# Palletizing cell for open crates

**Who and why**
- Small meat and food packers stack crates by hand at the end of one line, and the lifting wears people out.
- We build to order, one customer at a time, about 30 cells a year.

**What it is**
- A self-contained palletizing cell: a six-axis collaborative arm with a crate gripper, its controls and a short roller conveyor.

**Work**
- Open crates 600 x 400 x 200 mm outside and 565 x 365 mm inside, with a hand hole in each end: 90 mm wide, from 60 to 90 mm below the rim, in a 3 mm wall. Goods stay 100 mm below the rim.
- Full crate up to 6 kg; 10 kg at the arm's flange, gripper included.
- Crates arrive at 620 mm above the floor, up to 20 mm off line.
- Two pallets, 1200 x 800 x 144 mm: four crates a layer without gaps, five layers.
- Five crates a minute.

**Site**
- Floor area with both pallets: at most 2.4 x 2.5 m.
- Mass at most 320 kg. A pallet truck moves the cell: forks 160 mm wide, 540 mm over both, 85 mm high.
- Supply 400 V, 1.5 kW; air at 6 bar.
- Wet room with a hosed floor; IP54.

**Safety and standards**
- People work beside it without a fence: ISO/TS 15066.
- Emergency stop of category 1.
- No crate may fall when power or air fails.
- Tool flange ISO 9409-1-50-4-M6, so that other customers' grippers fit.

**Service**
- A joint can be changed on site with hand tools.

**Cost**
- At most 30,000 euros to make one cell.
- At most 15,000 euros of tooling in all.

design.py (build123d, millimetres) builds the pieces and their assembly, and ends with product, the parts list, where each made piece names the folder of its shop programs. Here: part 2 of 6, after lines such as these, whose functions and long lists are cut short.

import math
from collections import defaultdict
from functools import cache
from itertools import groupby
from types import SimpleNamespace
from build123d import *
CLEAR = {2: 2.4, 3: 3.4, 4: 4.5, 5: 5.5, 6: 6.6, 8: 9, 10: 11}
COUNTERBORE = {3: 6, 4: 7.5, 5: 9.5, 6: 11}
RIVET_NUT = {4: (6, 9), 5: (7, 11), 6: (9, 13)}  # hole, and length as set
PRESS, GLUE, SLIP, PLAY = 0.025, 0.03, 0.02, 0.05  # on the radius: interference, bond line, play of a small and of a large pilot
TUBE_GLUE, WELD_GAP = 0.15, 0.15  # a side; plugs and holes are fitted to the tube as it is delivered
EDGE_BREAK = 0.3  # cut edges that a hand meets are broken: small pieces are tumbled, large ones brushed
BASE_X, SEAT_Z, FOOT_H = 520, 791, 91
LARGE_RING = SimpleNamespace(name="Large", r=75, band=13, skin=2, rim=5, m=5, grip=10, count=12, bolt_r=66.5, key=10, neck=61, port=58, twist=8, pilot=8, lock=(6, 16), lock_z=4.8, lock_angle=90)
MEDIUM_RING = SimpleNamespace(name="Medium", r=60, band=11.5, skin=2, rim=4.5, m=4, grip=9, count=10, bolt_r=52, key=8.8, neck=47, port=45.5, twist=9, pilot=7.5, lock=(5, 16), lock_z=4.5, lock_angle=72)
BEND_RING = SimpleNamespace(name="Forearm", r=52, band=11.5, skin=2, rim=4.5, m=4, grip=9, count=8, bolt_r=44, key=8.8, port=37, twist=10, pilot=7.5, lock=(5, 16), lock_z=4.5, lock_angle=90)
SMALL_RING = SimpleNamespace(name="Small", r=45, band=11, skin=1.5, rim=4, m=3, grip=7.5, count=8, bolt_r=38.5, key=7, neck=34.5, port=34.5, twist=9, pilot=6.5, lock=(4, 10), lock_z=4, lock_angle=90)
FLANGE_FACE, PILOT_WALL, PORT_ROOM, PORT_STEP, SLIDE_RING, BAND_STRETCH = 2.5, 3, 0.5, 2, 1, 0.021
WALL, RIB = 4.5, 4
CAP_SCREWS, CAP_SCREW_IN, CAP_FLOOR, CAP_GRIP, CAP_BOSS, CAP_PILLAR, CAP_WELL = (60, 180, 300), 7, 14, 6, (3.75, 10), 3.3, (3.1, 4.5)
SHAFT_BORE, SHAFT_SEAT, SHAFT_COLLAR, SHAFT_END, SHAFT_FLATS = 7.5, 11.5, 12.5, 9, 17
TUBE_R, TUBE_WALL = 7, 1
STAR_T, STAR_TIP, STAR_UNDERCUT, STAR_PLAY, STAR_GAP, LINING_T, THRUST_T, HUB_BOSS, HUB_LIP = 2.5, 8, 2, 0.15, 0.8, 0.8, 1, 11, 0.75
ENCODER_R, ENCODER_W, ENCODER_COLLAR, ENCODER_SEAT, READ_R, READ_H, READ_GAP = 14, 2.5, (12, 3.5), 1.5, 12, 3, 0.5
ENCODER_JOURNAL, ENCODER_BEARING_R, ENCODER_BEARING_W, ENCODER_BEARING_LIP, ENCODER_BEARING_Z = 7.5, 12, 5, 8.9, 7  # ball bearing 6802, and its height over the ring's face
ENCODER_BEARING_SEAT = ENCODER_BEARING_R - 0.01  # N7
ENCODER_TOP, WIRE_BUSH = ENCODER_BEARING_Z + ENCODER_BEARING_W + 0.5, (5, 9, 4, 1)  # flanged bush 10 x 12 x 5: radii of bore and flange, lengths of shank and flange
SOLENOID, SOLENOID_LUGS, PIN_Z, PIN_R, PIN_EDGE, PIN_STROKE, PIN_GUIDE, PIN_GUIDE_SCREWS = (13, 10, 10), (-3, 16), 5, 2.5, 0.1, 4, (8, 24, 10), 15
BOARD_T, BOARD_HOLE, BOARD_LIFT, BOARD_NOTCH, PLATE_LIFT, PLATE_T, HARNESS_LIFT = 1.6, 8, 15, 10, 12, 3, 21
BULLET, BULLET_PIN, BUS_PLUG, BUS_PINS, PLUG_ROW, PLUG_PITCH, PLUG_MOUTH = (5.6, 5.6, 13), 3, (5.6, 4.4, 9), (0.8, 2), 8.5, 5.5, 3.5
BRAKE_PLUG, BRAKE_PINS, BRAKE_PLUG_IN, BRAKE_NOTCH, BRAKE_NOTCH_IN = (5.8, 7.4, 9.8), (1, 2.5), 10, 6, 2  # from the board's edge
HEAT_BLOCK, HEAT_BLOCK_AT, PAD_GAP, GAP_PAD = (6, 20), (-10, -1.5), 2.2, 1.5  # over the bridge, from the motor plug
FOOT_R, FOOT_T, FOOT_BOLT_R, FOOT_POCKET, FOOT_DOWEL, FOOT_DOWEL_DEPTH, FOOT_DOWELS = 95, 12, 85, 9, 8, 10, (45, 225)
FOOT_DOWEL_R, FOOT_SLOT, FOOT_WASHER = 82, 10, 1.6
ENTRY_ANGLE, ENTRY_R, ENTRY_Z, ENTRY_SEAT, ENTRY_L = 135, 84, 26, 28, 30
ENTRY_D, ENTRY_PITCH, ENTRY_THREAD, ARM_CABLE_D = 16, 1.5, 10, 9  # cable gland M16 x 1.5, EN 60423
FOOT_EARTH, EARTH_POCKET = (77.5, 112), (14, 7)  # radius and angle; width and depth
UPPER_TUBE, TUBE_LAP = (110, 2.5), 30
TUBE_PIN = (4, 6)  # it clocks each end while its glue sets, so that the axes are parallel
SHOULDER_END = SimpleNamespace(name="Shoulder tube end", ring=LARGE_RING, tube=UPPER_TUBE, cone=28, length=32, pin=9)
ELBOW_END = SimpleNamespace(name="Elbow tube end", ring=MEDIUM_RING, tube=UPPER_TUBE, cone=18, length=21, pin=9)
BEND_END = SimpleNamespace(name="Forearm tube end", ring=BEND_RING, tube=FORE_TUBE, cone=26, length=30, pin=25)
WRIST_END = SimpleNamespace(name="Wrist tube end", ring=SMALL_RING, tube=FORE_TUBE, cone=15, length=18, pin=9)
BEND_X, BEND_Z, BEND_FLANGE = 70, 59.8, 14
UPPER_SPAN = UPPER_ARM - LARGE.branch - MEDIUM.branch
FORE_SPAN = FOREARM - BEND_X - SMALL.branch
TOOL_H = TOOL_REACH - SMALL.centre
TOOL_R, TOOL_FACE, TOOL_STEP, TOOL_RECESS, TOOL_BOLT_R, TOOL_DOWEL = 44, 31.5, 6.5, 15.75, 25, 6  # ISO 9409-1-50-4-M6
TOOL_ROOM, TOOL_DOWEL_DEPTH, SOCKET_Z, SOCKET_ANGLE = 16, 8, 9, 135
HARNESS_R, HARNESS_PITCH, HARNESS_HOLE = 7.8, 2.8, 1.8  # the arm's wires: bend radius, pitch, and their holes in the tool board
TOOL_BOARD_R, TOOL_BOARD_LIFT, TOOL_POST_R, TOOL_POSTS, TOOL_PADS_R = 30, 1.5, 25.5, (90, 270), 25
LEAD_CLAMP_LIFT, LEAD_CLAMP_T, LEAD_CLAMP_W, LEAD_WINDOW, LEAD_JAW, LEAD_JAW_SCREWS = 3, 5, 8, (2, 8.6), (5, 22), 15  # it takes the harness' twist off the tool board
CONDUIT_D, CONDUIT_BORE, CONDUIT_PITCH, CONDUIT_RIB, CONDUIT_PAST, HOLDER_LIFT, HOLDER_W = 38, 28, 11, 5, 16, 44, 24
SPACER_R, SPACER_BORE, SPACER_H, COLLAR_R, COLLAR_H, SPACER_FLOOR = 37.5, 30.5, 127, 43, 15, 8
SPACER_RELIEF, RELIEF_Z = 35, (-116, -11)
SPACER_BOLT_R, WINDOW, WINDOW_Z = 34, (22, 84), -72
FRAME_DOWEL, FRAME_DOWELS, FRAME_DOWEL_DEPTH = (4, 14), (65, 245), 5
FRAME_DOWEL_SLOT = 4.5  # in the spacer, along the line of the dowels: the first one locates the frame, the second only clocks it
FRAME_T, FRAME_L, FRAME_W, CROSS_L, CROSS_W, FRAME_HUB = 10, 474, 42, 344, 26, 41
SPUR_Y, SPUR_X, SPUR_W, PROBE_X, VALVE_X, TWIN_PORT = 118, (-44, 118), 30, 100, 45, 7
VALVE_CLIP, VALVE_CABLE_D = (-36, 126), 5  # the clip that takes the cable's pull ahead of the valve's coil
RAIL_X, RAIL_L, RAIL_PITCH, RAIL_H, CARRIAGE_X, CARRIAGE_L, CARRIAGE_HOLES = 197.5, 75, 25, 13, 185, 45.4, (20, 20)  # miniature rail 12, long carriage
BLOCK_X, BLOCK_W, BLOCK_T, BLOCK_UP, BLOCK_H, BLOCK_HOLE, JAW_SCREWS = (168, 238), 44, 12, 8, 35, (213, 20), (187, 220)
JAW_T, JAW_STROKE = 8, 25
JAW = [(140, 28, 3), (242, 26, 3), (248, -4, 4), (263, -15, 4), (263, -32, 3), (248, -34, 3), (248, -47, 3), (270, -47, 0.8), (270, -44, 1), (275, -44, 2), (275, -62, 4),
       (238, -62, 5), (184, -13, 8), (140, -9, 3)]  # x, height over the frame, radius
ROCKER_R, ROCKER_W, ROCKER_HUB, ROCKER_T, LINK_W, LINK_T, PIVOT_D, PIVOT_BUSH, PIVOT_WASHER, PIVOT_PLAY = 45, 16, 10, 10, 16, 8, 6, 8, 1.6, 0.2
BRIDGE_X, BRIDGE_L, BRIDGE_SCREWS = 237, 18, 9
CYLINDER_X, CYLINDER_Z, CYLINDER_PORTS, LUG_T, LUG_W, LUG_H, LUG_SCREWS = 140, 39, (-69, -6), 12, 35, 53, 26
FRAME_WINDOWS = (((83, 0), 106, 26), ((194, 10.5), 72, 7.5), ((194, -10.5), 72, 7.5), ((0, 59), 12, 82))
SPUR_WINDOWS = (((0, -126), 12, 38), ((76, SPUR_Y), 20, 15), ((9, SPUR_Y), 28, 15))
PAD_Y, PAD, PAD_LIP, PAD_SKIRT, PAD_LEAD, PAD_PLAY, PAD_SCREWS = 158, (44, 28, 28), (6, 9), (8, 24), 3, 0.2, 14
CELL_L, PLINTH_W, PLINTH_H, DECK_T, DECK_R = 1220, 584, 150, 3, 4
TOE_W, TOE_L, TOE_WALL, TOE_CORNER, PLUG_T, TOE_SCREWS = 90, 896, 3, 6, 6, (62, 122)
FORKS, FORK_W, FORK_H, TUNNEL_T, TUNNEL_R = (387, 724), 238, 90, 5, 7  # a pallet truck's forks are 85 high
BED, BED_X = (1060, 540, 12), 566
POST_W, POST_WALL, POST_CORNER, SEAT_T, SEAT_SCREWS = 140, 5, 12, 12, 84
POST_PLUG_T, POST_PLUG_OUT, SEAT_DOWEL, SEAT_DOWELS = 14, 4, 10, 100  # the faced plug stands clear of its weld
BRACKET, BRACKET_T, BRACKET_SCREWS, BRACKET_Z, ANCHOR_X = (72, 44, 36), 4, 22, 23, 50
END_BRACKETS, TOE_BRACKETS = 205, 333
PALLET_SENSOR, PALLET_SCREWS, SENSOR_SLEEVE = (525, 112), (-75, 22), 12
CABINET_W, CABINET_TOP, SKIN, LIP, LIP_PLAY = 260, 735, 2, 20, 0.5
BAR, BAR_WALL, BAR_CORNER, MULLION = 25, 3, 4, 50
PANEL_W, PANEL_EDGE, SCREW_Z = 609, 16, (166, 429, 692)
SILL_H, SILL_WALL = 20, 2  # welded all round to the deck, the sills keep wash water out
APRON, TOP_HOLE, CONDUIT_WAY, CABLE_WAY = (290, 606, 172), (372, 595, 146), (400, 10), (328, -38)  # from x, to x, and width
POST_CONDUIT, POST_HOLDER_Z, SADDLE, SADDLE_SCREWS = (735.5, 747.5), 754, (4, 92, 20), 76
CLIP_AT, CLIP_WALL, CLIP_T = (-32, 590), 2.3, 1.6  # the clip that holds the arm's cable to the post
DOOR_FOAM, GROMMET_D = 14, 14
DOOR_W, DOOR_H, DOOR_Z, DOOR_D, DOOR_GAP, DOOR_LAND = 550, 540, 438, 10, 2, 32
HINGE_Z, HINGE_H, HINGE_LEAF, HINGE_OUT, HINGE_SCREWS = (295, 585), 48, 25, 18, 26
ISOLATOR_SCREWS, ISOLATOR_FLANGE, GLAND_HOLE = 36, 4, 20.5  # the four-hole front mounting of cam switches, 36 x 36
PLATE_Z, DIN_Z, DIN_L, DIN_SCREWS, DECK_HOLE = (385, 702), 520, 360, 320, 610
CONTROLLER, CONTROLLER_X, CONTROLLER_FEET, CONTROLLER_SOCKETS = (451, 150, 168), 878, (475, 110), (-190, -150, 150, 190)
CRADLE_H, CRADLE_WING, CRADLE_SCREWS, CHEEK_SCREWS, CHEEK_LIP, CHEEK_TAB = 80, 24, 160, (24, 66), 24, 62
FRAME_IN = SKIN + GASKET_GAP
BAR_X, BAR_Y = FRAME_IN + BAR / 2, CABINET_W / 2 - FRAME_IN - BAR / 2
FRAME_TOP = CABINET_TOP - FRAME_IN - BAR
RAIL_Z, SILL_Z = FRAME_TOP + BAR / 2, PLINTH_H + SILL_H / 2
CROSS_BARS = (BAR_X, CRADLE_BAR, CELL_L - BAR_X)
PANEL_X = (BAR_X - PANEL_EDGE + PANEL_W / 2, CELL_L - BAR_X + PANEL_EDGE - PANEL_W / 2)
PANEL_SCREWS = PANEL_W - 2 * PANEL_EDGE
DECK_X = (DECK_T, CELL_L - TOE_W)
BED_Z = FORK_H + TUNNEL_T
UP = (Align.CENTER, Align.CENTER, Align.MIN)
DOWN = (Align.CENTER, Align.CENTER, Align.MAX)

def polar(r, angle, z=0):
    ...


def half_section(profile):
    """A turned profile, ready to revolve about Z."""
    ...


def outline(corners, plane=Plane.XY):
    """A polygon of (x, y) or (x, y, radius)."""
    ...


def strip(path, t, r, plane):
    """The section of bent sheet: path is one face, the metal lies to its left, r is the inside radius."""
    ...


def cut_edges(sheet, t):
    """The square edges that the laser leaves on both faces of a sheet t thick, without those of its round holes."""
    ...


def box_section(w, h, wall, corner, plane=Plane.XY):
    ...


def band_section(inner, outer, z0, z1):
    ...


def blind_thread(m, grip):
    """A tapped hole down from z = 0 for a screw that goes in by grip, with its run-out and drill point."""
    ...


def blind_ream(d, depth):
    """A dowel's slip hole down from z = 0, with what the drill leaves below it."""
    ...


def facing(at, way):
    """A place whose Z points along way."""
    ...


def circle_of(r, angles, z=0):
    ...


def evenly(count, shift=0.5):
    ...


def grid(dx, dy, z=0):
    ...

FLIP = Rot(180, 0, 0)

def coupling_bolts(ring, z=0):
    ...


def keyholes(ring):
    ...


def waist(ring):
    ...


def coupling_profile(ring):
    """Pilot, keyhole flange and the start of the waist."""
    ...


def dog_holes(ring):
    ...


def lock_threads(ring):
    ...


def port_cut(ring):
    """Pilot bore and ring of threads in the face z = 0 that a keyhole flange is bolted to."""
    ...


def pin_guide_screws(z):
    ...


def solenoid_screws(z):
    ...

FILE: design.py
# The brake. From a shoulder of the shaft: shim, disc spring, thrust washer, the ground star between its two linings, and the hub. The pin catches the star, and the linings slip.
# Each stack is measured, and its shim is chosen in steps of 0.05, so that the spring keeps 0.4, 0.3 or 0.2 mm of travel within 0.03, and its force within 5 %.
def make_brake_spring(s):
    """Its rim is drawn 0.2 into the thrust washer."""
    outer, inner, t = s.disc[0] / 2, SHAFT_END + STAR_PLAY, s.disc[1]
    with BuildPart() as spring:
        revolve(half_section([(inner, s.spring), (outer, s.thrust + 0.2 - t), (outer, s.thrust + 0.2), (inner, s.spring + t)]), Axis.Z)
    return spring.part


def make_thrust_washer(s):
    with BuildPart() as washer:
        with BuildSketch(mode=Mode.PRIVATE) as bore:
            Circle(SHAFT_END + STAR_PLAY)
            Rectangle(3 * SHAFT_END, SHAFT_FLATS + 2 * STAR_PLAY, mode=Mode.INTERSECT)
        with BuildSketch():
            Circle(s.lining[1] + 0.5)
            add(bore.sketch, mode=Mode.SUBTRACT)
        extrude(amount=THRUST_T)
    return washer.part


def star_outline(s):
    """An arm's flank leans back from the pin's side, so that only its tip bears there, square to the pin: it can't push the pin out."""
    corner = math.degrees(math.asin(STAR_TIP / 2 / s.star_r))
    tip = polar(s.star_r, corner)
    flank = polar(PIN_STROKE, corner + math.degrees(math.asin(PIN_R / s.star_r)) + STAR_UNDERCUT)
    root, beyond = tip - flank * 1.25, tip + flank * 0.25
    with BuildSketch() as sketch:
        Circle(s.star_r - PIN_STROKE)
        with PolarLocations(0, s.arms, start_angle=180 / s.arms - s.lead_angle):
            Polygon((root.X, -root.Y), (beyond.X, -beyond.Y), (beyond.X, beyond.Y), (root.X, root.Y), align=None)
        Circle(s.star_r, mode=Mode.INTERSECT)
        fillet([v for v in sketch.vertices() if Vector(v).length < s.star_r - 1], 0.8)
        Circle(SHAFT_END + STAR_PLAY, mode=Mode.SUBTRACT)
    return sketch.sketch


def make_brake_star(s):
    with BuildPart() as star:
        extrude(star_outline(s), STAR_T)
    return star.part


def brake_hub_profile(s):
    bore, rim, face, top = SHAFT_END - PRESS, s.lining[1] + 0.5, s.star + STAR_T + GLUE + LINING_T, s.encoder + ENCODER_W
    return [(bore, face, 0.3), (rim, face, 0.2), (rim, s.encoder, 0.2), (HUB_BOSS - GLUE, s.encoder), (HUB_BOSS - GLUE, top, 0.3),
            (SHAFT_BORE, top, 0.2), (SHAFT_BORE, top - HUB_LIP), (bore, top - HUB_LIP)]


def make_brake_hub(s):
    """It is pressed down until its lip meets the shaft's end."""
    with BuildPart() as hub:
        revolve(half_section(brake_hub_profile(s)), Axis.Z)
    return hub.part


def make_brake_solenoid():
    long, wide, high = SOLENOID
    with BuildPart() as frame:
        Box(long, wide, high, align=UP)
        with BuildSketch():
            with Locations((SOLENOID_LUGS[0], 0)):
                SlotCenterToCenter(SOLENOID_LUGS[1], 5, rotation=90)
        extrude(amount=1)
        with Locations(*solenoid_screws(1)):
            Hole(CLEAR[2] / 2)
        with Locations(facing((0, 0, PIN_Z), (1, 0, 0))):
            Cylinder(PIN_R + 0.1, long, mode=Mode.SUBTRACT)
    return frame.part


def make_brake_pin():
    """Drawn pulled back; without current its spring drives it between the star's arms. Its nose is ground square."""
    long = SOLENOID[0] + PIN_GUIDE[0]
    with BuildPart() as pin:
        with Locations(facing((SOLENOID[0] / 2 - long, 0, PIN_Z), (1, 0, 0))):
            Cylinder(PIN_R, long, align=UP)
        chamfer(pin.edges().filter_by(GeomType.CIRCLE), PIN_EDGE)
    return pin.part


def make_pin_guide():
    """It takes the star's blow from the pin to the can, so that the solenoid bears no side load."""
    with BuildPart() as guide:
        Box(*PIN_GUIDE, align=UP)
        with Locations(facing((0, 0, PIN_Z), (1, 0, 0))):
            Hole(PIN_R + PLAY)
        with Locations(*pin_guide_screws(PIN_GUIDE[2])):
            Hole(CLEAR[4] / 2)
    return guide.part


def make_read_head():
    with BuildPart() as head:
        Box(5, 7, READ_H, align=UP)
    return head.part


def encoder_screw(r=ENCODER_COLLAR[0]):
    return facing((-r, 0, ENCODER_W + ENCODER_COLLAR[1] / 2), (-1, 0, 0))


def encoder_hub_profile():
    bore, way, seat, collar, high = TUBE_R + SLIP, TUBE_R - TUBE_WALL, HUB_BOSS - GLUE, ENCODER_COLLAR[0], ENCODER_W + ENCODER_COLLAR[1]
    return [(bore, 0, 0.3), (seat, 0, 0.3), (seat, ENCODER_W), (collar, ENCODER_W), (collar, high, 0.2), (ENCODER_BEARING_LIP, high), (ENCODER_BEARING_LIP, ENCODER_BEARING_Z),
            (ENCODER_JOURNAL, ENCODER_BEARING_Z), (ENCODER_JOURNAL, ENCODER_TOP, 0.3), (way, ENCODER_TOP, 0.6), (way, high + 0.2), (bore, high + 0.2)]


def make_encoder_hub():
    """It carries the output encoder's ring, and runs in a bearing just above it. The cone of its set screw sits in the wire tube, so that it goes back as it was when the board has been changed."""
    with BuildPart() as hub:
        revolve(half_section(encoder_hub_profile()), Axis.Z)
        with Locations(encoder_screw()):
            Hole(1, ENCODER_COLLAR[0] - TUBE_R + TUBE_WALL)
    return hub.part


def make_wire_bush():
    """It lines the hub's mouth, where the wires bend toward the board."""
    (bore, flange, shank, thick), tight = WIRE_BUSH, TUBE_R - TUBE_WALL + 0.02
    with BuildPart() as bush:
        revolve(half_section([(bore, -shank), (tight, -shank, 0.3), (tight, 0), (flange, 0), (flange, thick), (bore, thick, 0.5)]), Axis.Z)
    return bush.part


POLES = {-1: ("Board plug", BULLET), 0: ("Bus plug", BUS_PLUG), 1: ("Return plug", BULLET)}  # +48 V, bus pair, 0 V, by their place across the harness


def plug_pad(s, k, onward):
    """The plugs from the hollow shaft stand upright; those that lead on through the branch lie beside them."""
    return (s.plug_r - 3, k * PLUG_PITCH - PLUG_ROW) if onward else (s.plug_r, k * PLUG_PITCH + PLUG_ROW)


def plug_place(s, k, onward):
    (x, y), (high, _, long), z = plug_pad(s, k, onward), POLES[k][1], s.board + BOARD_T
    return Pos(s.plug_r + PLUG_MOUTH - long, y, z + high / 2) * Rot(0, 90, 0) if onward else Pos(x, y, z)


def motor_plug_place(s, z=0):
    return Rot(0, 0, s.lead_angle) * Pos(s.plug_r, 0, z)


def brake_plug_place(s, z=0):
    return Rot(0, 0, -s.lead_angle) * Pos(s.board_r - BRAKE_PLUG_IN, 0, z)


def board_notches(s):
    """Angle, radius and width: for the bosses of the cap, and for the brake's lead."""
    return [(angle, s.r - CAP_SCREW_IN, BOARD_NOTCH) for angle in CAP_SCREWS] + [(-s.lead_angle, s.board_r - BRAKE_NOTCH_IN, BRAKE_NOTCH)]


def make_lead_plug(size):
    with BuildPart() as plug:
        Box(*size, align=UP)
        chamfer(plug.edges().filter_by(Axis.Z), 1)
    return plug.part


def make_motor_plug(kind):
    with BuildPart() as plug:
        Box(*kind.size, align=UP)
        chamfer(plug.edges().filter_by(Axis.X).group_by(Axis.Y)[0], 1.5)  # the key
    return plug.part


def make_board(s):
    with BuildPart() as board:
        with BuildSketch() as sketch:
            Circle(s.board_r)
            with Locations(*circle_of(s.plug_r + 8 + 20, (0, s.lead_angle))):  # flats that the wires pass
                Rectangle(40, 2 * s.board_r, mode=Mode.SUBTRACT)
            for angle, r, wide in board_notches(s):
                SlotCenterPoint(polar(r + wide, angle), polar(r, angle), wide, mode=Mode.SUBTRACT)
            Circle(BOARD_HOLE, mode=Mode.SUBTRACT)
            with Locations(*circle_of(s.post_r, s.posts)):
                Circle(1.6, mode=Mode.SUBTRACT)
            for onward in (False, True):
                with Locations(*[plug_pad(s, k, onward) for k in (-1, 1)]):
                    Circle(BULLET_PIN / 2, mode=Mode.SUBTRACT)
                with Locations(plug_pad(s, 0, onward)):
                    with GridLocations(BUS_PINS[1], 0, 2, 1):
                        Circle(BUS_PINS[0] / 2, mode=Mode.SUBTRACT)
            with Locations(motor_plug_place(s)):
                with GridLocations(0, s.plug.pitch, 1, 3):
                    Circle(s.plug.pin / 2, mode=Mode.SUBTRACT)
            with Locations(brake_plug_place(s)):
                with GridLocations(0, BRAKE_PINS[1], 1, 2):
                    Circle(BRAKE_PINS[0] / 2, mode=Mode.SUBTRACT)
        extrude(amount=BOARD_T)
    return board.part


def make_cooling_plate(s):
    """It also holds the bearing of the encoder's hub, on the posts that carry the read heads' board."""
    with BuildPart() as plate:
        with BuildSketch():
            Circle(s.post_r + 4)
            with Locations(*circle_of(s.plug_r + 14, (0, s.lead_angle, -s.lead_angle))):  # bays for plugs and wires
                RectangleRounded(42, max(s.post_r + 2, 37), 6, mode=Mode.SUBTRACT)
            Circle(ENCODER_BEARING_SEAT, mode=Mode.SUBTRACT)
            with Locations(*circle_of(s.post_r, s.posts)):
                Circle(CLEAR[3] / 2, mode=Mode.SUBTRACT)
        extrude(amount=PLATE_T)
    return plate.part


def heat_block_place(s):
    return motor_plug_place(s, s.board + BOARD_T + PAD_GAP) * Pos(*HEAT_BLOCK_AT)


def make_heat_block():
    with BuildPart() as block:
        Box(*HEAT_BLOCK, PLATE_LIFT - PAD_GAP, align=UP)
    return block.part


def make_gap_pad():
    """It is squeezed onto the bridge's transistors, 1 mm high; the board is drawn without them"""
    with BuildPart() as pad:
        Box(*HEAT_BLOCK, GAP_PAD, align=DOWN)
    return pad.part


# ======== Arm: foot, links and tool flange
def foot_profile():
    ring = LARGE_RING
    return [(72, 0, 0.5), (FOOT_R, 0, 0.5), (FOOT_R, FOOT_T - 2), (FOOT_R - 5, FOOT_T + 2), (ring.r - 0.5, FOOT_H - 6), (ring.r - 0.5, FOOT_H, 0.3),
            (ring.port, FOOT_H, 0.4), (ring.port, FOOT_H - 18), (68, FOOT_H - 22), (72, 30)]


def entry_place():
    return Rot(0, 0, ENTRY_ANGLE) * facing((ENTRY_R, 0, ENTRY_Z), (1, 0, 0))


def foot_earth():
    """The seat of the earth lug in a pocket of the underside; x points to the axis."""
    return Rot(0, 0, FOOT_EARTH[1]) * Pos(FOOT_EARTH[0], 0, EARTH_POCKET[1]) * Rot(0, 180, 0)


def make_foot():
    ring = LARGE_RING
    with BuildPart() as foot:
        revolve(half_section(foot_profile()), Axis.Z)
        with BuildSketch(Plane.XY.offset(FOOT_T)):  # pockets for the bolts' heads
            with PolarLocations(FOOT_BOLT_R + 10, 4):
                SlotCenterToCenter(20, 2 * FOOT_POCKET)
        extrude(amount=FOOT_H, mode=Mode.SUBTRACT)
        with PolarLocations(FOOT_BOLT_R, 4):
            Cylinder(4.25, FOOT_T, align=UP, mode=Mode.SUBTRACT)
        hole, slot = circle_of(FOOT_DOWEL_R, FOOT_DOWELS)
        with Locations(hole):
            add(blind_ream(FOOT_DOWEL, FOOT_DOWEL_DEPTH), rotation=(180, 0, 0), mode=Mode.SUBTRACT)
        with BuildSketch():  # the second dowel only clocks the foot
            with Locations(slot):
                SlotOverall(FOOT_SLOT, FOOT_DOWEL + 0.02)
        extrude(amount=FOOT_DOWEL_DEPTH, mode=Mode.SUBTRACT)
        with Locations(*coupling_bolts(ring, FOOT_H)):
            add(blind_thread(ring.m, ring.grip), mode=Mode.SUBTRACT)
        with Locations(entry_place()):
            Cylinder(ENTRY_D / 2, 25, align=DOWN, mode=Mode.SUBTRACT)
            Cylinder(ENTRY_SEAT / 2, 20, align=UP, mode=Mode.SUBTRACT)
        with Locations((0, 0, FOOT_H)):
            add(lock_threads(ring), mode=Mode.SUBTRACT)
        with BuildSketch(foot_earth()):
            SlotCenterPoint((8, 0), (0, 0), EARTH_POCKET[0])
        extrude(amount=EARTH_POCKET[1], mode=Mode.SUBTRACT)
        with Locations(foot_earth()):
            add(blind_thread(5, 7.5), mode=Mode.SUBTRACT)
    return foot.part


def make_cable_entry():
    """A gland, drawn shut on the cable's sheath, with its bend protector."""
    bore = ARM_CABLE_D / 2
    with BuildPart() as entry:
        revolve(half_section([(bore, -ENTRY_THREAD), (ENTRY_D / 2, -ENTRY_THREAD, 0.8), (ENTRY_D / 2, 18), (6, ENTRY_L), (bore, ENTRY_L)]), Axis.Z)
        for z, high in ((0, 4), (7, 9)):  # the hexagons of body and cap nut
            with BuildSketch(Plane.XY.offset(z)):
                RegularPolygon(9.5, 6, major_radius=False)
                Circle(bore, mode=Mode.SUBTRACT)
            extrude(amount=high)
    return entry.part


def tube_end_profile(end):
    ring, outer = end.ring, end.tube[0] / 2
    lap, bore = outer - end.tube[1] - TUBE_GLUE, waist(ring) - WALL
    far = lap - 3
    inside = [(far, end.cone), (bore, ring.band + 2)] if far < bore else [(far, end.length + 3), (bore, ring.band + 4)]
    return [(bore, -FLANGE_FACE, 0.4), *coupling_profile(ring), (waist(ring), ring.band), (ring.r - 0.5, ring.band), (ring.r - 0.5, ring.band + 3), (outer + 1, end.cone),
            (outer + 1, end.length, 0.5), (lap, end.length), (lap, end.length + TUBE_LAP, 0.8), (far, end.length + TUBE_LAP, 0.4), *inside]


def tube_pin(end):
    return facing((-end.tube[0] / 2, 0, end.length + end.pin), (-1, 0, 0))


def make_tube_end(end):
    with BuildPart() as fitting:
        revolve(half_section(tube_end_profile(end)), Axis.Z)
        extrude(keyholes(end.ring), end.ring.rim, mode=Mode.SUBTRACT)
        add(dog_holes(end.ring), mode=Mode.SUBTRACT)
        with Locations(tube_pin(end)):
            Hole(TUBE_PIN[0] / 2 - 0.01, 10)
    return fitting.part


def link_pins(span, first, last):
    """In the tube's own frame."""
    return [Pos(0, 0, -first.length) * at for at in (tube_pin(first), Pos(0, 0, span) * FLIP * tube_pin(last))]


def make_link_tube(span, first, last):
    d, wall = first.tube
    with BuildPart() as tube:
        revolve(band_section(d / 2 - wall, d / 2, 0, span - first.length - last.length), Axis.Z)
        with Locations(*link_pins(span, first, last)):
            Hole(TUBE_PIN[0] / 2 + 0.01, 2 * wall)
    return tube.part


UPPER_LINK, FORE_LINK = (UPPER_SPAN, SHOULDER_END, ELBOW_END), (FORE_SPAN, BEND_END, WRIST_END)


def make_upper_tube():
    return make_link_tube(*UPPER_LINK)


def make_forearm_tube():
    return make_link_tube(*FORE_LINK)


BEND_PORT = Plane(origin=(BEND_X, 0, -BEND_Z), x_dir=(0, 0, -1), z_dir=(1, 0, 0))


def bend_body(wall=0):
    """Round sections that fan from the elbow's coupling to the forearm's."""
    first, last = MEDIUM_RING.r - 0.5, BEND_RING.r - 0.5
    with BuildPart() as body:
        for angle in range(0, 91, 10):
            turn = polar(1, angle)
            inner = Vector(BEND_X - (BEND_X - first) * turn.X, 0, -(BEND_Z - last) * turn.Y)
            outer = Vector(BEND_X - (BEND_X + first) * turn.X, 0, -(BEND_Z + last) * turn.Y)
            across = (inner - outer).normalized()
            with BuildSketch(Plane(origin=(inner + outer) / 2, x_dir=across, z_dir=Vector(0, 1, 0).cross(across))):
                Circle((inner - outer).length / 2 - wall)
        loft()
    return body.part


def bend_room(past=5):
    with BuildPart() as room:
        add(bend_body(WALL))
        split(bisect_by=Plane.XY.offset(-BEND_FLANGE), keep=Keep.BOTTOM)
        split(bisect_by=BEND_PORT.offset(-BEND_FLANGE), keep=Keep.BOTTOM)
        for plane, ring in ((Plane.XY, MEDIUM_RING), (BEND_PORT, BEND_RING)):
            with BuildSketch(plane.offset(past)):
                Circle(ring.port - PORT_STEP)
            extrude(amount=-past - BEND_FLANGE - 1)
    return room.part


def make_elbow_bend():
    with BuildPart() as bend:
        add(bend_body())
        add(bend_room(), mode=Mode.SUBTRACT)
        add(port_cut(MEDIUM_RING), mode=Mode.SUBTRACT)
        with Locations(BEND_PORT):
            add(port_cut(BEND_RING), mode=Mode.SUBTRACT)
    return bend.part


def tool_flange_profile():
    step = TOOL_STEP - TOOL_H
    return [(0, -TOOL_H + 6), (TOOL_RECESS, -TOOL_H + 6), (TOOL_RECESS, -TOOL_H, 0.5), (TOOL_FACE - 0.01, -TOOL_H, 0.5), (TOOL_FACE - 0.01, step), (TOOL_R, step, 1),
            (TOOL_R, 0, 0.3), (SMALL_RING.port, 0, 0.4), (SMALL_RING.port, -TOOL_ROOM), (0, -TOOL_ROOM)]


def socket_place():
    return Rot(0, 0, SOCKET_ANGLE) * facing((TOOL_R - 1, 0, -SOCKET_Z), (1, 0, 0))


def make_tool_flange():
    ring = SMALL_RING
    with BuildPart() as flange:
        revolve(half_section(tool_flange_profile()), Axis.Z)
        with Locations(*coupling_bolts(ring)):
            add(blind_thread(ring.m, ring.grip), mode=Mode.SUBTRACT)
        with Locations(*[at * FLIP for at in circle_of(TOOL_BOLT_R, evenly(4), -TOOL_H)]):
            add(blind_thread(6, 8), mode=Mode.SUBTRACT)
        with Locations((TOOL_BOLT_R, 0, -TOOL_H)):
            add(blind_ream(TOOL_DOWEL, TOOL_DOWEL_DEPTH), rotation=(180, 0, 0), mode=Mode.SUBTRACT)
        with Locations(socket_place()):
            Cylinder(4, 12, align=DOWN, mode=Mode.SUBTRACT)
            Cylinder(6, 5, align=UP, mode=Mode.SUBTRACT)
        add(lock_threads(ring), mode=Mode.SUBTRACT)
        with Locations(*circle_of(TOOL_POST_R, TOOL_POSTS, -TOOL_ROOM)):
            add(blind_thread(3, 5), mode=Mode.SUBTRACT)
    return flange.part


def make_tool_board():
    """Its leads are soldered through it: the harness in the middle, the socket's at the rim."""
    with BuildPart() as board:
        with BuildSketch():
            Circle(TOOL_BOARD_R)
            with Locations(*circle_of(TOOL_POST_R, TOOL_POSTS)):
                Circle(1.6, mode=Mode.SUBTRACT)
            with GridLocations(0, 2 * HARNESS_PITCH, 1, 2):
                Circle(HARNESS_HOLE / 2, mode=Mode.SUBTRACT)
        extrude(amount=BOARD_T)
    return board.part


def lead_jaw_screws(out):
    return [facing((out - LEAD_WINDOW[0] / 2, k * LEAD_JAW_SCREWS / 2, LEAD_CLAMP_T / 2), (1, 0, 0)) for k in (-1, 1)]


def make_lead_clamp():
    """A bridge from post to post over the tool board; the leads pass its face."""
    face, long = -LEAD_WINDOW[0] / 2, LEAD_JAW[1] + 2
    with BuildPart() as clamp:
        with BuildSketch():
            SlotCenterToCenter(2 * TOOL_POST_R, LEAD_CLAMP_W, rotation=90)
            with Locations((face - LEAD_CLAMP_W / 2, 0)):
                RectangleRounded(LEAD_CLAMP_W, long + 2 * LEAD_CLAMP_W, 3)
            with Locations((face, 0)):
                Rectangle(LEAD_CLAMP_W, long, align=(Align.MIN, Align.CENTER), mode=Mode.SUBTRACT)
            with Locations(*circle_of(TOOL_POST_R, TOOL_POSTS)):
                Circle(CLEAR[3] / 2, mode=Mode.SUBTRACT)
        extrude(amount=LEAD_CLAMP_T)
        with Locations(*lead_jaw_screws(0)):
            Hole(1, LEAD_CLAMP_W)
    return clamp.part


def make_lead_jaw():
    """Screwed home on the bridge, it squeezes the supply leads' insulation from 2.4 to 2 mm."""
    with BuildPart() as jaw:
        with BuildSketch():
            with Locations((-LEAD_WINDOW[0] / 2, 0)):
                Rectangle(*LEAD_JAW, align=(Align.MIN, Align.CENTER))
            Rectangle(*LEAD_WINDOW, mode=Mode.SUBTRACT)
        extrude(amount=LEAD_CLAMP_T)
        with Locations(*lead_jaw_screws(LEAD_JAW[0])):
            Hole(CLEAR[2] / 2, LEAD_JAW[0])
    return jaw.part


def make_tool_socket():
    with BuildPart() as socket:
        revolve(half_section([(0, -7), (4, -7, 0.4), (4, 0), (5.5, 0), (5.5, 3), (4, 3), (4, 11, 0.4), (0, 11)]), Axis.Z)
    return socket.part


def make_holder_strap(tube):
    """A stainless band round the tube, with its lock and the saddle for the conduit's ring."""
    r = tube[0] / 2
    with BuildPart() as strap:
        with BuildSketch():
            Circle(r + 1)
            with Locations((r + 7, 0)):
                Rectangle(22, 22)
            with Locations(Rot(0, 0, 35) * Pos(r + 3, 0)):
                Rectangle(8, 20)
            Circle(r, mode=Mode.SUBTRACT)
        extrude(amount=8, both=True)
        with Locations(facing((r + 18, 0, 0), (1, 0, 0))):
            Hole(3, 12)
    return strap.part


def make_holder_ring():
    with BuildPart() as ring:
        with BuildSketch():
            Circle(CONDUIT_D / 2 + 7)
            with Locations((9 - HOLDER_LIFT / 2, 0)):
                Rectangle(HOLDER_LIFT - 18, 30)
            with Locations((0, CONDUIT_D / 2 + 7)):
                Rectangle(14, 12)
            Circle(CONDUIT_D / 2, mode=Mode.SUBTRACT)
        extrude(amount=HOLDER_W / 2, both=True)
        with Locations(facing((18 - HOLDER_LIFT, 0, 0), (1, 0, 0))):  # stud in the saddle
            Cylinder(3, 10, align=DOWN)
    return ring.part


def conduit_ribs(holders):
    return round((holders[1] - holders[0] + 2 * CONDUIT_PAST) / CONDUIT_PITCH)


def make_conduit(holders):
    """The corrugated conduit where it runs along a link, from holder to holder."""
    crest, root, ribs = CONDUIT_D / 2, CONDUIT_D / 2 - 4, conduit_ribs(holders)
    wave = [(r, (k + part) * CONDUIT_PITCH - CONDUIT_PAST) for k in range(ribs) for r, part in ((root, 0), (crest, 0.3), (crest, 0.7))]
    end = ribs * CONDUIT_PITCH - CONDUIT_PAST
    with BuildPart() as conduit:
        revolve(half_section([(CONDUIT_BORE / 2, -CONDUIT_PAST), *wave, (root, end), (CONDUIT_BORE / 2, end)]), Axis.Z)
    return conduit.part


# ======== Gripper. Its jaws go down inside a crate, 565 x 365 within, and spread: the lower fingers enter the hand holes by 12 mm, where the wall
# hangs behind their lips
def spacer_profile():
    return [(12, 0, 0.5), (TOOL_FACE + SLIP, 0), (TOOL_FACE + SLIP, TOOL_STEP - 0.5, 0.5), (COLLAR_R, TOOL_STEP - 0.5, 0.3), (COLLAR_R, -COLLAR_H, 1), (SPACER_R, -COLLAR_H),
            (SPACER_R, -SPACER_H, 0.5), (SPACER_BORE, -SPACER_H, 0.5), (SPACER_BORE, RELIEF_Z[0]), (SPACER_RELIEF, RELIEF_Z[0]), (SPACER_RELIEF, RELIEF_Z[1]),
            (SPACER_BORE, RELIEF_Z[1]), (SPACER_BORE, -SPACER_FLOOR), (12, -SPACER_FLOOR, 0.5)]


def make_gripper_spacer():
    with BuildPart() as spacer:
        revolve(half_section(spacer_profile()), Axis.Z)
        with Locations(*circle_of(TOOL_BOLT_R, evenly(4))):
            Hole(CLEAR[6] / 2, SPACER_FLOOR)
        with Locations((TOOL_BOLT_R, 0, 0)):
            Hole(TOOL_DOWEL / 2 - 0.01, SPACER_FLOOR)
        with Locations(*[at * FLIP for at in circle_of(SPACER_BOLT_R, evenly(4), -SPACER_H)]):
            add(blind_thread(4, 6), mode=Mode.SUBTRACT)
        locating, clocking = [at * FLIP for at in circle_of(SPACER_BOLT_R, FRAME_DOWELS, -SPACER_H)]
        with Locations(locating):
            add(blind_ream(FRAME_DOWEL[0], FRAME_DOWEL_DEPTH), mode=Mode.SUBTRACT)
        with BuildSketch(clocking):
            SlotOverall(FRAME_DOWEL_SLOT, FRAME_DOWEL[0] + SLIP)
        extrude(amount=-FRAME_DOWEL_DEPTH, mode=Mode.SUBTRACT)
        with BuildSketch(Plane.XZ):
            with Locations((0, WINDOW_Z)):
                SlotOverall(WINDOW[1], WINDOW[0], rotation=90)
        extrude(amount=COLLAR_R, both=True, mode=Mode.SUBTRACT)
    return spacer.part


ENDS = (Rot(0, 0, 0), Rot(0, 0, 180))
RAIL_SCREWS = [end * Pos(RAIL_X + k * RAIL_PITCH, 0) for end in ENDS for k in (-1, 0, 1)]
LUG_BOLTS = [end * Pos(CYLINDER_X + LUG_T / 2, y * LUG_SCREWS / 2) for end in ENDS for y in (-1, 1)]
PAD_BOLTS = [end * Pos(x * PAD_SCREWS / 2, PAD_Y) for end in ENDS for x in (-1, 1)]
VALVE_BOLTS = [Pos(VALVE_X + x, SPUR_Y) for x in (-12, 12)]
REGULATOR_BOLTS = [Pos(x, 0) for x in (-18, 18)]
SPACER_BOLTS = circle_of(SPACER_BOLT_R, evenly(4))
ROCKER_SWING = math.degrees(math.asin(JAW_STROKE / 2 / ROCKER_R))  # to each side
ROCKER_PIN = polar(ROCKER_R, 270 - ROCKER_SWING)  # the outer jaw's, at home
LINK = Vector(BRIDGE_X, 0) - ROCKER_PIN
ROCKER_Z = -FRAME_T - PIVOT_WASHER - PIVOT_PLAY - ROCKER_T  # its underside, and the bridges'

def make_gripper_frame(brushed=True):
    with BuildPart() as frame:
        with BuildSketch():
            RectangleRounded(FRAME_L, FRAME_W, 4)
            RectangleRounded(CROSS_W, CROSS_L, 4)
            Circle(FRAME_HUB)
            with Locations((sum(SPUR_X) / 2, SPUR_Y)):
                RectangleRounded(SPUR_X[1] - SPUR_X[0], SPUR_W, 4)
            for windows, ends in ((FRAME_WINDOWS, ENDS), (SPUR_WINDOWS, ENDS[:1])):
                for middle, long, wide in windows:
                    with Locations(*[end * Pos(*middle) for end in ends]):
                        RectangleRounded(long, wide, 3.5, mode=Mode.SUBTRACT)
        extrude(amount=-FRAME_T)
        with Locations(*RAIL_SCREWS, *LUG_BOLTS, *PAD_BOLTS, *VALVE_BOLTS, *REGULATOR_BOLTS, *SPACER_BOLTS):
            Hole(CLEAR[4] / 2)
        with Locations((PROBE_X, SPUR_Y)):
            Hole(6)
        with Locations(VALVE_CLIP):
            Hole(2)
        Hole(2.5)  # the rocker's pivot
        with Locations(*circle_of(SPACER_BOLT_R, FRAME_DOWELS)):
            Hole(FRAME_DOWEL[0] / 2 - 0.01)
        if brushed:
            chamfer(cut_edges(frame, FRAME_T), EDGE_BREAK)
    return frame.part


def make_rocker():
    with BuildPart() as rocker:
        with BuildSketch():
            SlotCenterToCenter(2 * ROCKER_R, ROCKER_W)
            Circle(ROCKER_HUB)
        extrude(amount=ROCKER_T)
        Hole(PIVOT_BUSH / 2 - 0.01)
        with Locations((-ROCKER_R, 0), (ROCKER_R, 0)):
            Hole(2.5)
    return rocker.part


def make_jaw_link():
    with BuildPart() as link:
        with BuildSketch():
            SlotCenterPoint((LINK.length / 2, 0), (0, 0), LINK_W)
        extrude(amount=LINK_T)
        with Locations((0, 0), (LINK.length, 0)):
            Hole(PIVOT_D / 2 + PLAY)
    return link.part


def bridge_bolts(out):
    return [facing((BRIDGE_X + k * BRIDGE_SCREWS / 2, side * (BLOCK_W / 2 + out), ROCKER_Z + ROCKER_T / 2), (0, side, 0)) for side in (-1, 1) for k in (-1, 1)]


def make_jaw_bridge():
    with BuildPart() as bridge:
        with Locations((BRIDGE_X, 0, ROCKER_Z)):
            Box(BRIDGE_L, BLOCK_W, ROCKER_T, align=UP)
            Hole(2.5)
        with Locations(*bridge_bolts(0)):
            add(blind_thread(4, 8), mode=Mode.SUBTRACT)
    return bridge.part


def make_jaw_rail():
    with BuildPart() as rail:
        extrude(outline([(-6, 0), (6, 0), (6, 4.5), (5, 5.5), (6, 6.5), (6, 8), (-6, 8), (-6, 6.5), (-5, 5.5), (-6, 4.5)], Plane.YZ), RAIL_L / 2, both=True)
        with Locations(*[(k * RAIL_PITCH, 0, 0) for k in (-1, 0, 1)]):
            Cylinder(2, 6, align=UP, mode=Mode.SUBTRACT)
    return rail.part


def make_jaw_carriage():
    half = [(6.05, 3), (6.05, 4.55), (5.1, 5.5), (6.05, 6.45), (6.05, 8.5)]
    with BuildPart() as carriage:
        extrude(outline([(-13.5, 3), *[(-y, z) for y, z in half], *half[::-1], (13.5, 3), (13.5, RAIL_H), (-13.5, RAIL_H)], Plane.YZ), CARRIAGE_L / 2, both=True)
        with Locations(*grid(*CARRIAGE_HOLES, RAIL_H)):
            Hole(1.5, 3.5)
    return carriage.part


def jaw_bolts(out):
    return [facing((x, side * (BLOCK_W / 2 + out), RAIL_H + BLOCK_T / 2), (0, side, 0)) for side in (-1, 1) for x in JAW_SCREWS]


def make_jaw_block():
    x0, x1 = BLOCK_X
    with BuildPart() as block:
        extrude(outline([(x0, RAIL_H), (x1, RAIL_H), (x1, RAIL_H + BLOCK_H), (x1 - BLOCK_UP, RAIL_H + BLOCK_H), (x1 - BLOCK_UP, RAIL_H + BLOCK_T), (x0, RAIL_H + BLOCK_T)], Plane.XZ), BLOCK_W / 2, both=True)
        with Locations(*[Pos(CARRIAGE_X, 0) * at for at in grid(*CARRIAGE_HOLES, RAIL_H + BLOCK_T)]):
            CounterBoreHole(CLEAR[3] / 2, COUNTERBORE[3] / 2, 5)
        with Locations(*jaw_bolts(0)):
            add(blind_thread(4, 8), mode=Mode.SUBTRACT)
        with Locations((BLOCK_HOLE[0], 0, RAIL_H + BLOCK_T)):
            Hole(BLOCK_HOLE[1] / 2, BLOCK_T)
        with Locations(facing((x1, 0, CYLINDER_Z), (1, 0, 0))):
            Hole(CLEAR[6] / 2, BLOCK_UP)
    return block.part


def make_jaw_plate():
    with BuildPart() as plate:
        extrude(outline(JAW), JAW_T, dir=(0, 0, 1))
        with Locations(*[(at.position.X, at.position.Z, JAW_T) for at in jaw_bolts(0)[:2] + bridge_bolts(0)[:2]]):
            Hole(CLEAR[4] / 2)
    return plate.part


def make_cylinder_lug():
    with BuildPart() as lug:
        Box(LUG_T, LUG_W, LUG_H, align=UP)
        with Locations(facing((0, 0, CYLINDER_Z), (1, 0, 0))):
            Hole(8)
        with Locations(*[Pos(0, y * LUG_SCREWS / 2) * FLIP for y in (-1, 1)]):
            add(blind_thread(4, 6), mode=Mode.SUBTRACT)
    return lug.part


def make_jaw_cylinder():
    """ISO 6432, 16 x 25: the shoulder is at z = 0, the ports look along -x."""
    with BuildPart() as body:
        revolve(half_section([(0, -76), (10, -76, 1), (10, -62), (8.65, -62), (8.65, -12), (10, -12), (10, 0), (8, 0), (8, 17, 0.8), (3.05, 17), (3.05, -30), (0, -30)]), Axis.Z)
        for z in CYLINDER_PORTS:
            with Locations(facing((-9, 0, z), (-1, 0, 0))):
                Cylinder(2.5, 4.5, align=DOWN, mode=Mode.SUBTRACT)
                Cylinder(4.8, 3, align=UP, mode=Mode.SUBTRACT)
    return body.part


def make_jaw_cylinder_rod():
    """With its floating coupler."""
    reach = BLOCK_X[1] - BLOCK_UP - CYLINDER_X
    with BuildPart() as rod:
        revolve(half_section([(0, -30), (3, -30), (3, 40), (5, 40), (5, 50), (7, 50, 1), (7, 72, 1), (5, 72), (5, reach), (3, reach), (3, reach + 18, 0.6), (0, reach + 18)]), Axis.Z)
    return rod.part


def make_cylinder_switch():
    """A reed switch on its band, under the barrel."""
    with BuildPart() as switch:
        Cylinder(9.2, 6)
        with Locations((11.5, 0, 0)):
            Box(6, 5, 20)
        Cylinder(8.65, 20, mode=Mode.SUBTRACT)
    return switch.part


def make_air_elbow(high=17):
    """The needle on top throttles the air that leaves the cylinder."""
    with BuildPart() as elbow:
        revolve(half_section([(0, -4), (2.5, -4), (2.5, 0), (4.5, 0), (4.5, high, 1.5), (1.5, high), (1.5, high + 2), (3, high + 2), (3, high + 5, 0.5), (0, high + 5)]), Axis.Z)
        with Locations(facing((0, 0, 11), (1, 0, 0))):
            Cylinder(5.2, 19, align=UP)
    return elbow.part


def make_check_valve():
    """It lets air out of the cylinder's back only while its pilot port has the front's pressure."""
    with BuildPart() as valve:
        add(make_air_elbow(28))
        with Locations(facing((0, 0, 22), (1, 0, 0))):
            Cylinder(3.8, 12, align=UP)
    return valve.part


def make_side_pad():
    """Its skirt goes down past the frame's end into the crate."""
    wide, deep, high = PAD
    inner, outer, low, lip = deep / 2 + PAD_PLAY, deep / 2 + PAD_SKIRT[0], -PAD_SKIRT[1], high - PAD_LIP[1]
    with BuildPart() as pad:
        extrude(outline([(-deep / 2, 0), (inner, 0), (inner, low), (outer - PAD_LEAD, low), (outer, low + PAD_LEAD), (outer, lip), (outer + PAD_LIP[0], lip), (outer + PAD_LIP[0], high), (-deep / 2, high)], Plane.YZ), wide / 2, both=True)
        with Locations(*[Pos(x * PAD_SCREWS / 2, 0) * FLIP for x in (-1, 1)]):
            add(blind_thread(4, 10), mode=Mode.SUBTRACT)
    return pad.part


def make_air_valve():
    with BuildPart() as valve:
        Box(60, 22, 27, align=UP)
        chamfer(valve.edges().filter_by(Axis.X), 1.5)
        with Locations((-30, 0, 2)):  # the coil
            Box(34, 22, 26, align=(Align.MAX, Align.CENTER, Align.MIN))
        with Locations((-12, 0, 0), (12, 0, 0)):
            Cylinder(2, 10, align=UP, mode=Mode.SUBTRACT)
        with BuildSketch(Plane.XY.offset(27)):  # push-in ports: the supply, and a twin outlet to each side of it
            Circle(6)
            with Locations((-20, 0), (20, 0)):
                SlotCenterToCenter(TWIN_PORT, 11)
        extrude(amount=8)
    return valve.part


def make_air_regulator():
    with BuildPart() as regulator:
        Box(28, 26, 45, align=UP)
        chamfer(regulator.edges().filter_by(Axis.Z), 3)
        Box(46, 16, 12, align=UP)
        with Locations(*REGULATOR_BOLTS):
            Cylinder(2, 10, align=UP, mode=Mode.SUBTRACT)
        with Locations((0, 0, 45)):
            Hole(6, 12)
    return regulator.part


def make_regulator_knob():
    with BuildPart() as knob:
        revolve(half_section([(0, 35), (6, 35), (6, 45), (14, 45), (13, 95, 3), (0, 95)]), Axis.Z)
    return knob.part


def make_crate_probe():
    with BuildPart() as probe:
        revolve(half_section([(0, -62), (4, -62, 1), (4, -40), (6, -40, 0.6), (6, 0), (9, 0), (9, 4), (5, 4), (5, 16, 1), (0, 16)]), Axis.Z)
    return probe.part


# ======== Plinth
CONTROLLER_BOLTS = [Pos(CONTROLLER_X, 0) * at for at in grid(*CONTROLLER_FEET, PLINTH_H)]


def pallet_sensor_place(side):
    return Pos(PALLET_SENSOR[0], side * PLINTH_W / 2, PALLET_SENSOR[1]) * Rot(90, 0, 0) * Rot(0, 90 + 90 * side, 0)


def pallet_sensor_bolts(z):
    return [pallet_sensor_place(side) * Pos(x, 0, z) for side in (-1, 1) for x in PALLET_SCREWS]


def make_deck(brushed=True):
    half = PLINTH_W / 2
    with BuildPart() as deck:
        extrude(strip([(half, 0), (half, PLINTH_H), (-half, PLINTH_H), (-half, 0)], DECK_T, DECK_R, Plane.YZ.offset(DECK_X[0])), DECK_X[1] - DECK_X[0], dir=(1, 0, 0))
        with Locations(*[(x, 0, 0) for x in FORKS]):
            Box(FORK_W, PLINTH_W, FORK_H, align=UP, mode=Mode.SUBTRACT)
        with BuildSketch(Plane.XY.offset(PLINTH_H)):
            with Locations((BASE_X, 0)):
                RectangleRounded(POST_W + 2 * WELD_GAP, POST_W + 2 * WELD_GAP, POST_CORNER)
        extrude(amount=-DECK_T, mode=Mode.SUBTRACT)
        with Locations(*CONTROLLER_BOLTS, *pallet_sensor_bolts(0)):
            Hole(RIVET_NUT[5][0] / 2, DECK_T)
        with Locations(Pos(DECK_HOLE, 0, PLINTH_H), pallet_sensor_place(-1), pallet_sensor_place(1)):  # cable ways
            Hole(GROMMET_D / 2, DECK_T)
        if brushed:
            chamfer(cut_edges(deck, DECK_T), EDGE_BREAK)
    return deck.part


def make_grommet():
    r = GROMMET_D / 2
    with BuildPart() as grommet:
        revolve(half_section([(5, 2), (r + 2.5, 2, 1), (r + 2.5, 0), (r, 0), (r, -DECK_T), (r + 0.8, -DECK_T), (r - 0.5, -DECK_T - 2), (5, -DECK_T - 2)]), Axis.Z)
    return grommet.part


def make_plinth_end(brushed=True):
    half = PLINTH_W / 2
    with BuildPart() as plate:
        extrude(outline([(-half, 0), (half, 0), (half, PLINTH_H, DECK_R + DECK_T), (-half, PLINTH_H, DECK_R + DECK_T)]), DECK_T)
        with Locations(*[(side * END_BRACKETS + k * BRACKET_SCREWS / 2, BRACKET_Z, DECK_T) for side in (-1, 1) for k in (-1, 1)]):
            Hole(RIVET_NUT[6][0] / 2)
        if brushed:
            chamfer(cut_edges(plate, DECK_T), EDGE_BREAK)
    return plate.part


def make_fork_tunnel():
    half = FORK_W / 2 + TUNNEL_T
    with BuildPart() as tunnel:
        extrude(strip([(half, 0), (half, BED_Z), (-half, BED_Z), (-half, 0)], TUNNEL_T, TUNNEL_R, Plane.XZ), PLINTH_W / 2 - DECK_T, both=True)
    return tunnel.part


def make_bed_plate():
    with BuildPart() as bed:
        with BuildSketch():
            RectangleRounded(*BED[:2], 20)
        extrude(amount=BED[2])
    return bed.part


def make_toe_beam():
    with BuildPart() as beam:
        extrude(box_section(TOE_W, PLINTH_H, TOE_WALL, TOE_CORNER, Plane.XZ), TOE_L / 2, both=True)
        with Locations(*[facing((TOE_W / 2, side * TOE_BRACKETS + k * BRACKET_SCREWS / 2, BRACKET_Z - PLINTH_H / 2), (1, 0, 0)) for side in (-1, 1) for k in (-1, 1)]):
            Hole(RIVET_NUT[6][0] / 2, TOE_WALL)
    return beam.part


def make_toe_plug():
    with BuildPart() as plug:
        with BuildSketch():
            RectangleRounded(TOE_W - 2 * (TOE_WALL + WELD_GAP), PLINTH_H - 2 * (TOE_WALL + WELD_GAP), TOE_CORNER - TOE_WALL)
        extrude(amount=-PLUG_T)
        with Locations(*grid(*TOE_SCREWS)):
            Hole(2.5)
    return plug.part


def make_toe_cap():
    with BuildPart() as cap:
        with BuildSketch():
            RectangleRounded(TOE_W, PLINTH_H, TOE_CORNER)
            with Locations(*grid(*TOE_SCREWS)):
                Circle(CLEAR[5] / 2, mode=Mode.SUBTRACT)
        extrude(amount=SKIN)
    return cap.part


POST_FOOT, POST_FACE = Pos(BASE_X, 0, BED_Z + BED[2]), BASE_X - POST_W / 2
POST_HOLDER = Pos(*CONDUIT_WAY, POST_HOLDER_Z) * Rot(0, 0, 180)
SADDLE_BACK = CONDUIT_WAY[0] - POST_FACE
CLIP = Plane(origin=(POST_FACE, *CLIP_AT), x_dir=(0, 1, 0), z_dir=(-1, 0, 0)).location


def saddle_bolts(out):
    return [facing((SADDLE_BACK + out, k * SADDLE_SCREWS / 2, 0), (1, 0, 0)) for k in (-1, 1)]


def make_post():
    with BuildPart() as post:
        extrude(box_section(POST_W, POST_W, POST_WALL, POST_CORNER), SEAT_Z - SEAT_T - POST_PLUG_OUT - POST_FOOT.position.Z)
        with Locations(*[POST_FOOT.inverse() * at for at in (CLIP, *(POST_HOLDER * hole for hole in saddle_bolts(0)))]):
            Hole(2.5, POST_WALL)
    return post.part


def make_post_saddle():
    """About the conduit's axis, like the ring that it carries."""
    seat = 18 - HOLDER_LIFT
    with BuildPart() as saddle:
        with Locations((SADDLE_BACK, 0, 0)):
            Box(*SADDLE, align=(Align.MIN, Align.CENTER, Align.CENTER))
            Box(seat - SADDLE_BACK, 22, SADDLE[2], align=(Align.MIN, Align.CENTER, Align.CENTER))
        with Locations(facing((seat, 0, 0), (1, 0, 0))):
            Hole(3, 12)
        with Locations(*saddle_bolts(SADDLE[0])):
            Hole(CLEAR[5] / 2)
    return saddle.part


def clip_eye(d, m):
    """The cable's axis: beside the clip's screw, and over its seat."""
    return -(m + 1.5 + d / 2 + CLIP_WALL), d / 2 + CLIP_WALL


def make_cable_clip(d, m):
    aside, lift = clip_eye(d, m)
    with BuildPart() as clip:
        with BuildSketch(Plane.XZ):
            with Locations((aside, 0)):
                Rectangle(m + 1 - aside, CLIP_T, align=(Align.MIN, Align.MIN))
            with Locations((aside, lift)):
                Circle(lift)
                Circle(d / 2, mode=Mode.SUBTRACT)
        extrude(amount=m + 1, both=True)
        Hole(m / 2 + 0.15)
    return clip.part


def seat_dowels(z=0):
    return circle_of(SEAT_DOWELS / 2, (0, 180), z)


def post_plug_outline():
    with BuildSketch() as sketch:
        RectangleRounded(POST_W - 2 * (POST_WALL + WELD_GAP), POST_W - 2 * (POST_WALL + WELD_GAP), POST_CORNER - POST_WALL)
    return sketch.sketch


def make_post_plug():
    with BuildPart() as plug:
        extrude(post_plug_outline(), -POST_PLUG_T)
        with Locations(*grid(SEAT_SCREWS, SEAT_SCREWS)):
            Hole(4)
        with Locations(*seat_dowels()):
            Hole(SEAT_DOWEL / 2 - 0.01)
    return plug.part


def make_seat_plate():
    with BuildPart() as seat:
        with BuildSketch():
            RegularPolygon(FOOT_R + 1, 8, major_radius=False, rotation=22.5)
            fillet(vertices(), 30)
        extrude(amount=-SEAT_T)
        with Locations(*grid(SEAT_SCREWS, SEAT_SCREWS)):
            Hole(CLEAR[8] / 2)
        with Locations(*seat_dowels()):
            Hole(SEAT_DOWEL / 2 + 0.01)
        with PolarLocations(FOOT_BOLT_R, 4):
            Hole(4)
        with Locations(*circle_of(FOOT_DOWEL_R, FOOT_DOWELS)):
            Hole(FOOT_DOWEL / 2 - 0.01)
    return seat.part


def bracket_bolts(x):
    return [facing((x, k * BRACKET_SCREWS / 2, BRACKET_Z), (1, 0, 0)) for k in (-1, 1)]


def make_floor_bracket():
    long, wide, high = BRACKET
    with BuildPart() as bracket:
        extrude(strip([(0, high), (0, 0), (long, 0)], BRACKET_T, 5, Plane.XZ), wide / 2, both=True)
        with Locations(*bracket_bolts(BRACKET_T)):
            Hole(CLEAR[6] / 2, BRACKET_T)
        with Locations((ANCHOR_X, 0, BRACKET_T)):
            Hole(CLEAR[10] / 2)
    return bracket.part


def make_floor_anchor():
    """Stud, washer and nut; its 70 mm in the floor are left off"""
    with BuildPart() as anchor:
        revolve(half_section([(0, -BRACKET_T), (5, -BRACKET_T), (5, 0), (10, 0), (10, 2), (5, 2), (5, 26, 1), (0, 26)]), Axis.Z)
        with BuildSketch(Plane.XY.offset(2)):
            RegularPolygon(8, 6, major_radius=False)
        extrude(amount=8)
    return anchor.part


def make_pallet_sensor():
    with BuildPart() as sensor:
        with Locations((sum(PALLET_SCREWS) / 2, 0, 0)):
            Box(PALLET_SCREWS[1] - PALLET_SCREWS[0] + 20, 24, 3, align=UP)
        with Locations((0, -25, 0)):
            Box(28, 60, 16, align=UP)
        with Locations((0, -42, 16)):
            Cylinder(9, 5, align=UP)
        Cylinder(5, SENSOR_SLEEVE, align=DOWN)  # the lead's sleeve goes through the plinth's side
        with Locations(*[(x, 0, 3) for x in PALLET_SCREWS]):
            Hole(CLEAR[5] / 2)
    return sensor.part


# ======== Cabinet. Flat skins lie in XY with their inner face on z = 0; y is the height over the floor.
HINGE_X = -DOOR_W / 2 - 1
HINGE_BOLT_X = PANEL_SCREWS / 2 + HINGE_X
HINGE_BOLT_Z = [z + k * HINGE_SCREWS / 2 for z in HINGE_Z for k in (-1, 1)]
DOOR_OUT = DOOR_GAP + DOOR_D
LIP_Z = RAIL_Z + 4
LIP_SCREWS = [x + k * PANEL_SCREWS / 2 for x in PANEL_X for k in (-1, 0, 1)]
NUT_HOLE = RIVET_NUT[4][0] / 2


def make_corner_post(hinged=False):
    with BuildPart() as post:
        extrude(box_section(BAR, BAR, BAR_WALL, BAR_CORNER, Plane.XY.offset(PLINTH_H)), FRAME_TOP - PLINTH_H)
        with Locations(*[facing((0, 0, z), (0, 1, 0)) for z in SCREW_Z]):
            Hole(NUT_HOLE)
        with Locations(*[facing((-BAR / 2, 0, z), (-1, 0, 0)) for z in SCREW_Z]):
            Hole(NUT_HOLE, BAR_WALL)
        if hinged:
            with Locations(*[facing((0, -BAR / 2, z), (0, -1, 0)) for z in HINGE_BOLT_Z]):
                Hole(NUT_HOLE, BAR_WALL)
    return post.part


def make_hinge_post():
    return make_corner_post(hinged=True)


def make_mullion():
    x = PANEL_X[1] - PANEL_SCREWS / 2 - CELL_L / 2
    with BuildPart() as post:
        extrude(box_section(MULLION, BAR, BAR_WALL, BAR_CORNER, Plane.XY.offset(PLINTH_H)), FRAME_TOP - PLINTH_H)
        with Locations(*[facing((k * x, 0, z), (0, 1, 0)) for z in SCREW_Z for k in (-1, 1)]):
            Hole(NUT_HOLE)
        with Locations(*[facing((x, -BAR / 2, z), (0, -1, 0)) for z in HINGE_BOLT_Z]):
            Hole(NUT_HOLE, BAR_WALL)
    return post.part


def make_top_rail():
    with BuildPart() as rail:
        extrude(box_section(BAR, BAR, BAR_WALL, BAR_CORNER, Plane.YZ), CELL_L / 2 - FRAME_IN, both=True)
        with Locations(*[facing((x - CELL_L / 2, -BAR / 2, LIP_Z - RAIL_Z), (0, -1, 0)) for x in LIP_SCREWS]):
            Hole(NUT_HOLE, BAR_WALL)
    return rail.part


def make_cross_bar():
    with BuildPart() as rail:
        extrude(box_section(BAR, BAR, BAR_WALL, BAR_CORNER, Plane.XZ), BAR_Y - BAR / 2, both=True)
        with Locations(*[(0, k * CRADLE_SCREWS / 2, BAR / 2) for k in (-1, 1)]):
            Hole(NUT_HOLE, BAR_WALL)
    return rail.part


SILL_L = (CELL_L - MULLION) / 2 - FRAME_IN - BAR
SILL_X = (CELL_L - MULLION - SILL_L) / 2


def make_long_sill():
    with BuildPart() as sill:
        extrude(box_section(BAR, SILL_H, SILL_WALL, BAR_CORNER, Plane.YZ), SILL_L / 2, both=True)
        with Locations(facing((PANEL_X[0] - SILL_X, -BAR / 2, 0), (0, -1, 0))):
            Hole(NUT_HOLE, SILL_WALL)
    return sill.part


def make_end_sill():
    with BuildPart() as sill:
        extrude(box_section(BAR, SILL_H, SILL_WALL, BAR_CORNER, Plane.XZ), BAR_Y - BAR / 2, both=True)
    return sill.part


def lip_bolts():
    return [facing((x, side * (CABINET_W / 2 + SKIN), LIP_Z), (0, side, 0)) for side in (-1, 1) for x in LIP_SCREWS]


def top_bolts(x, z):
    return [Pos(x, k * CRADLE_SCREWS / 2, z) for k in (-1, 1)]


def patch(start, end, wide, corner):
    """A rounded rectangle along the cabinet's middle."""
    with BuildSketch() as sketch:
        with Locations(((start + end) / 2, 0)):
            RectangleRounded(end - start, wide, corner)
    return sketch.sketch


def make_cabinet_top(brushed=True):
    """Its lips lap the panels on all four sides."""
    middle, bend, low = CELL_L / 2, 2 * SKIN, CABINET_TOP - LIP
    long, wide = CELL_L / 2 + LIP_PLAY + SKIN, CABINET_W / 2 + SKIN
    with BuildPart() as top:
        for plane, half, other in ((Plane.XZ.shift_origin((middle, 0, 0)), long, wide), (Plane.YZ.offset(middle), wide, long)):
            extrude(strip([(half, low), (half, CABINET_TOP), (-half, CABINET_TOP), (-half, low)], SKIN, SKIN, plane), other - bend, both=True)
        with BuildSketch(Plane.XY.offset(CABINET_TOP)):
            add(patch(*TOP_HOLE, 8))
            with Locations(CABLE_WAY):
                Circle(GLAND_HOLE / 2)
        extrude(amount=-SKIN, mode=Mode.SUBTRACT)
        with Locations(*lip_bolts(), *[at for x in CROSS_BARS for at in top_bolts(x, CABINET_TOP)]):
            Hole(CLEAR[4] / 2, SKIN)
        if brushed:  # along the lips, round the opening, and up the lips' ends as far as the bends
            edges = cut_edges(top, SKIN)
            chamfer(edges.group_by(Axis.Z)[0] + edges.filter_by_position(Axis.X, *APRON[:2]), EDGE_BREAK)
            with BuildSketch(Plane.XY.offset(low)):
                with Locations(*[(edge.center().X, edge.center().Y) for edge in edges.filter_by(Axis.Z)]):
                    RegularPolygon(EDGE_BREAK, 4)
            extrude(amount=LIP - bend, mode=Mode.SUBTRACT)
    return top.part
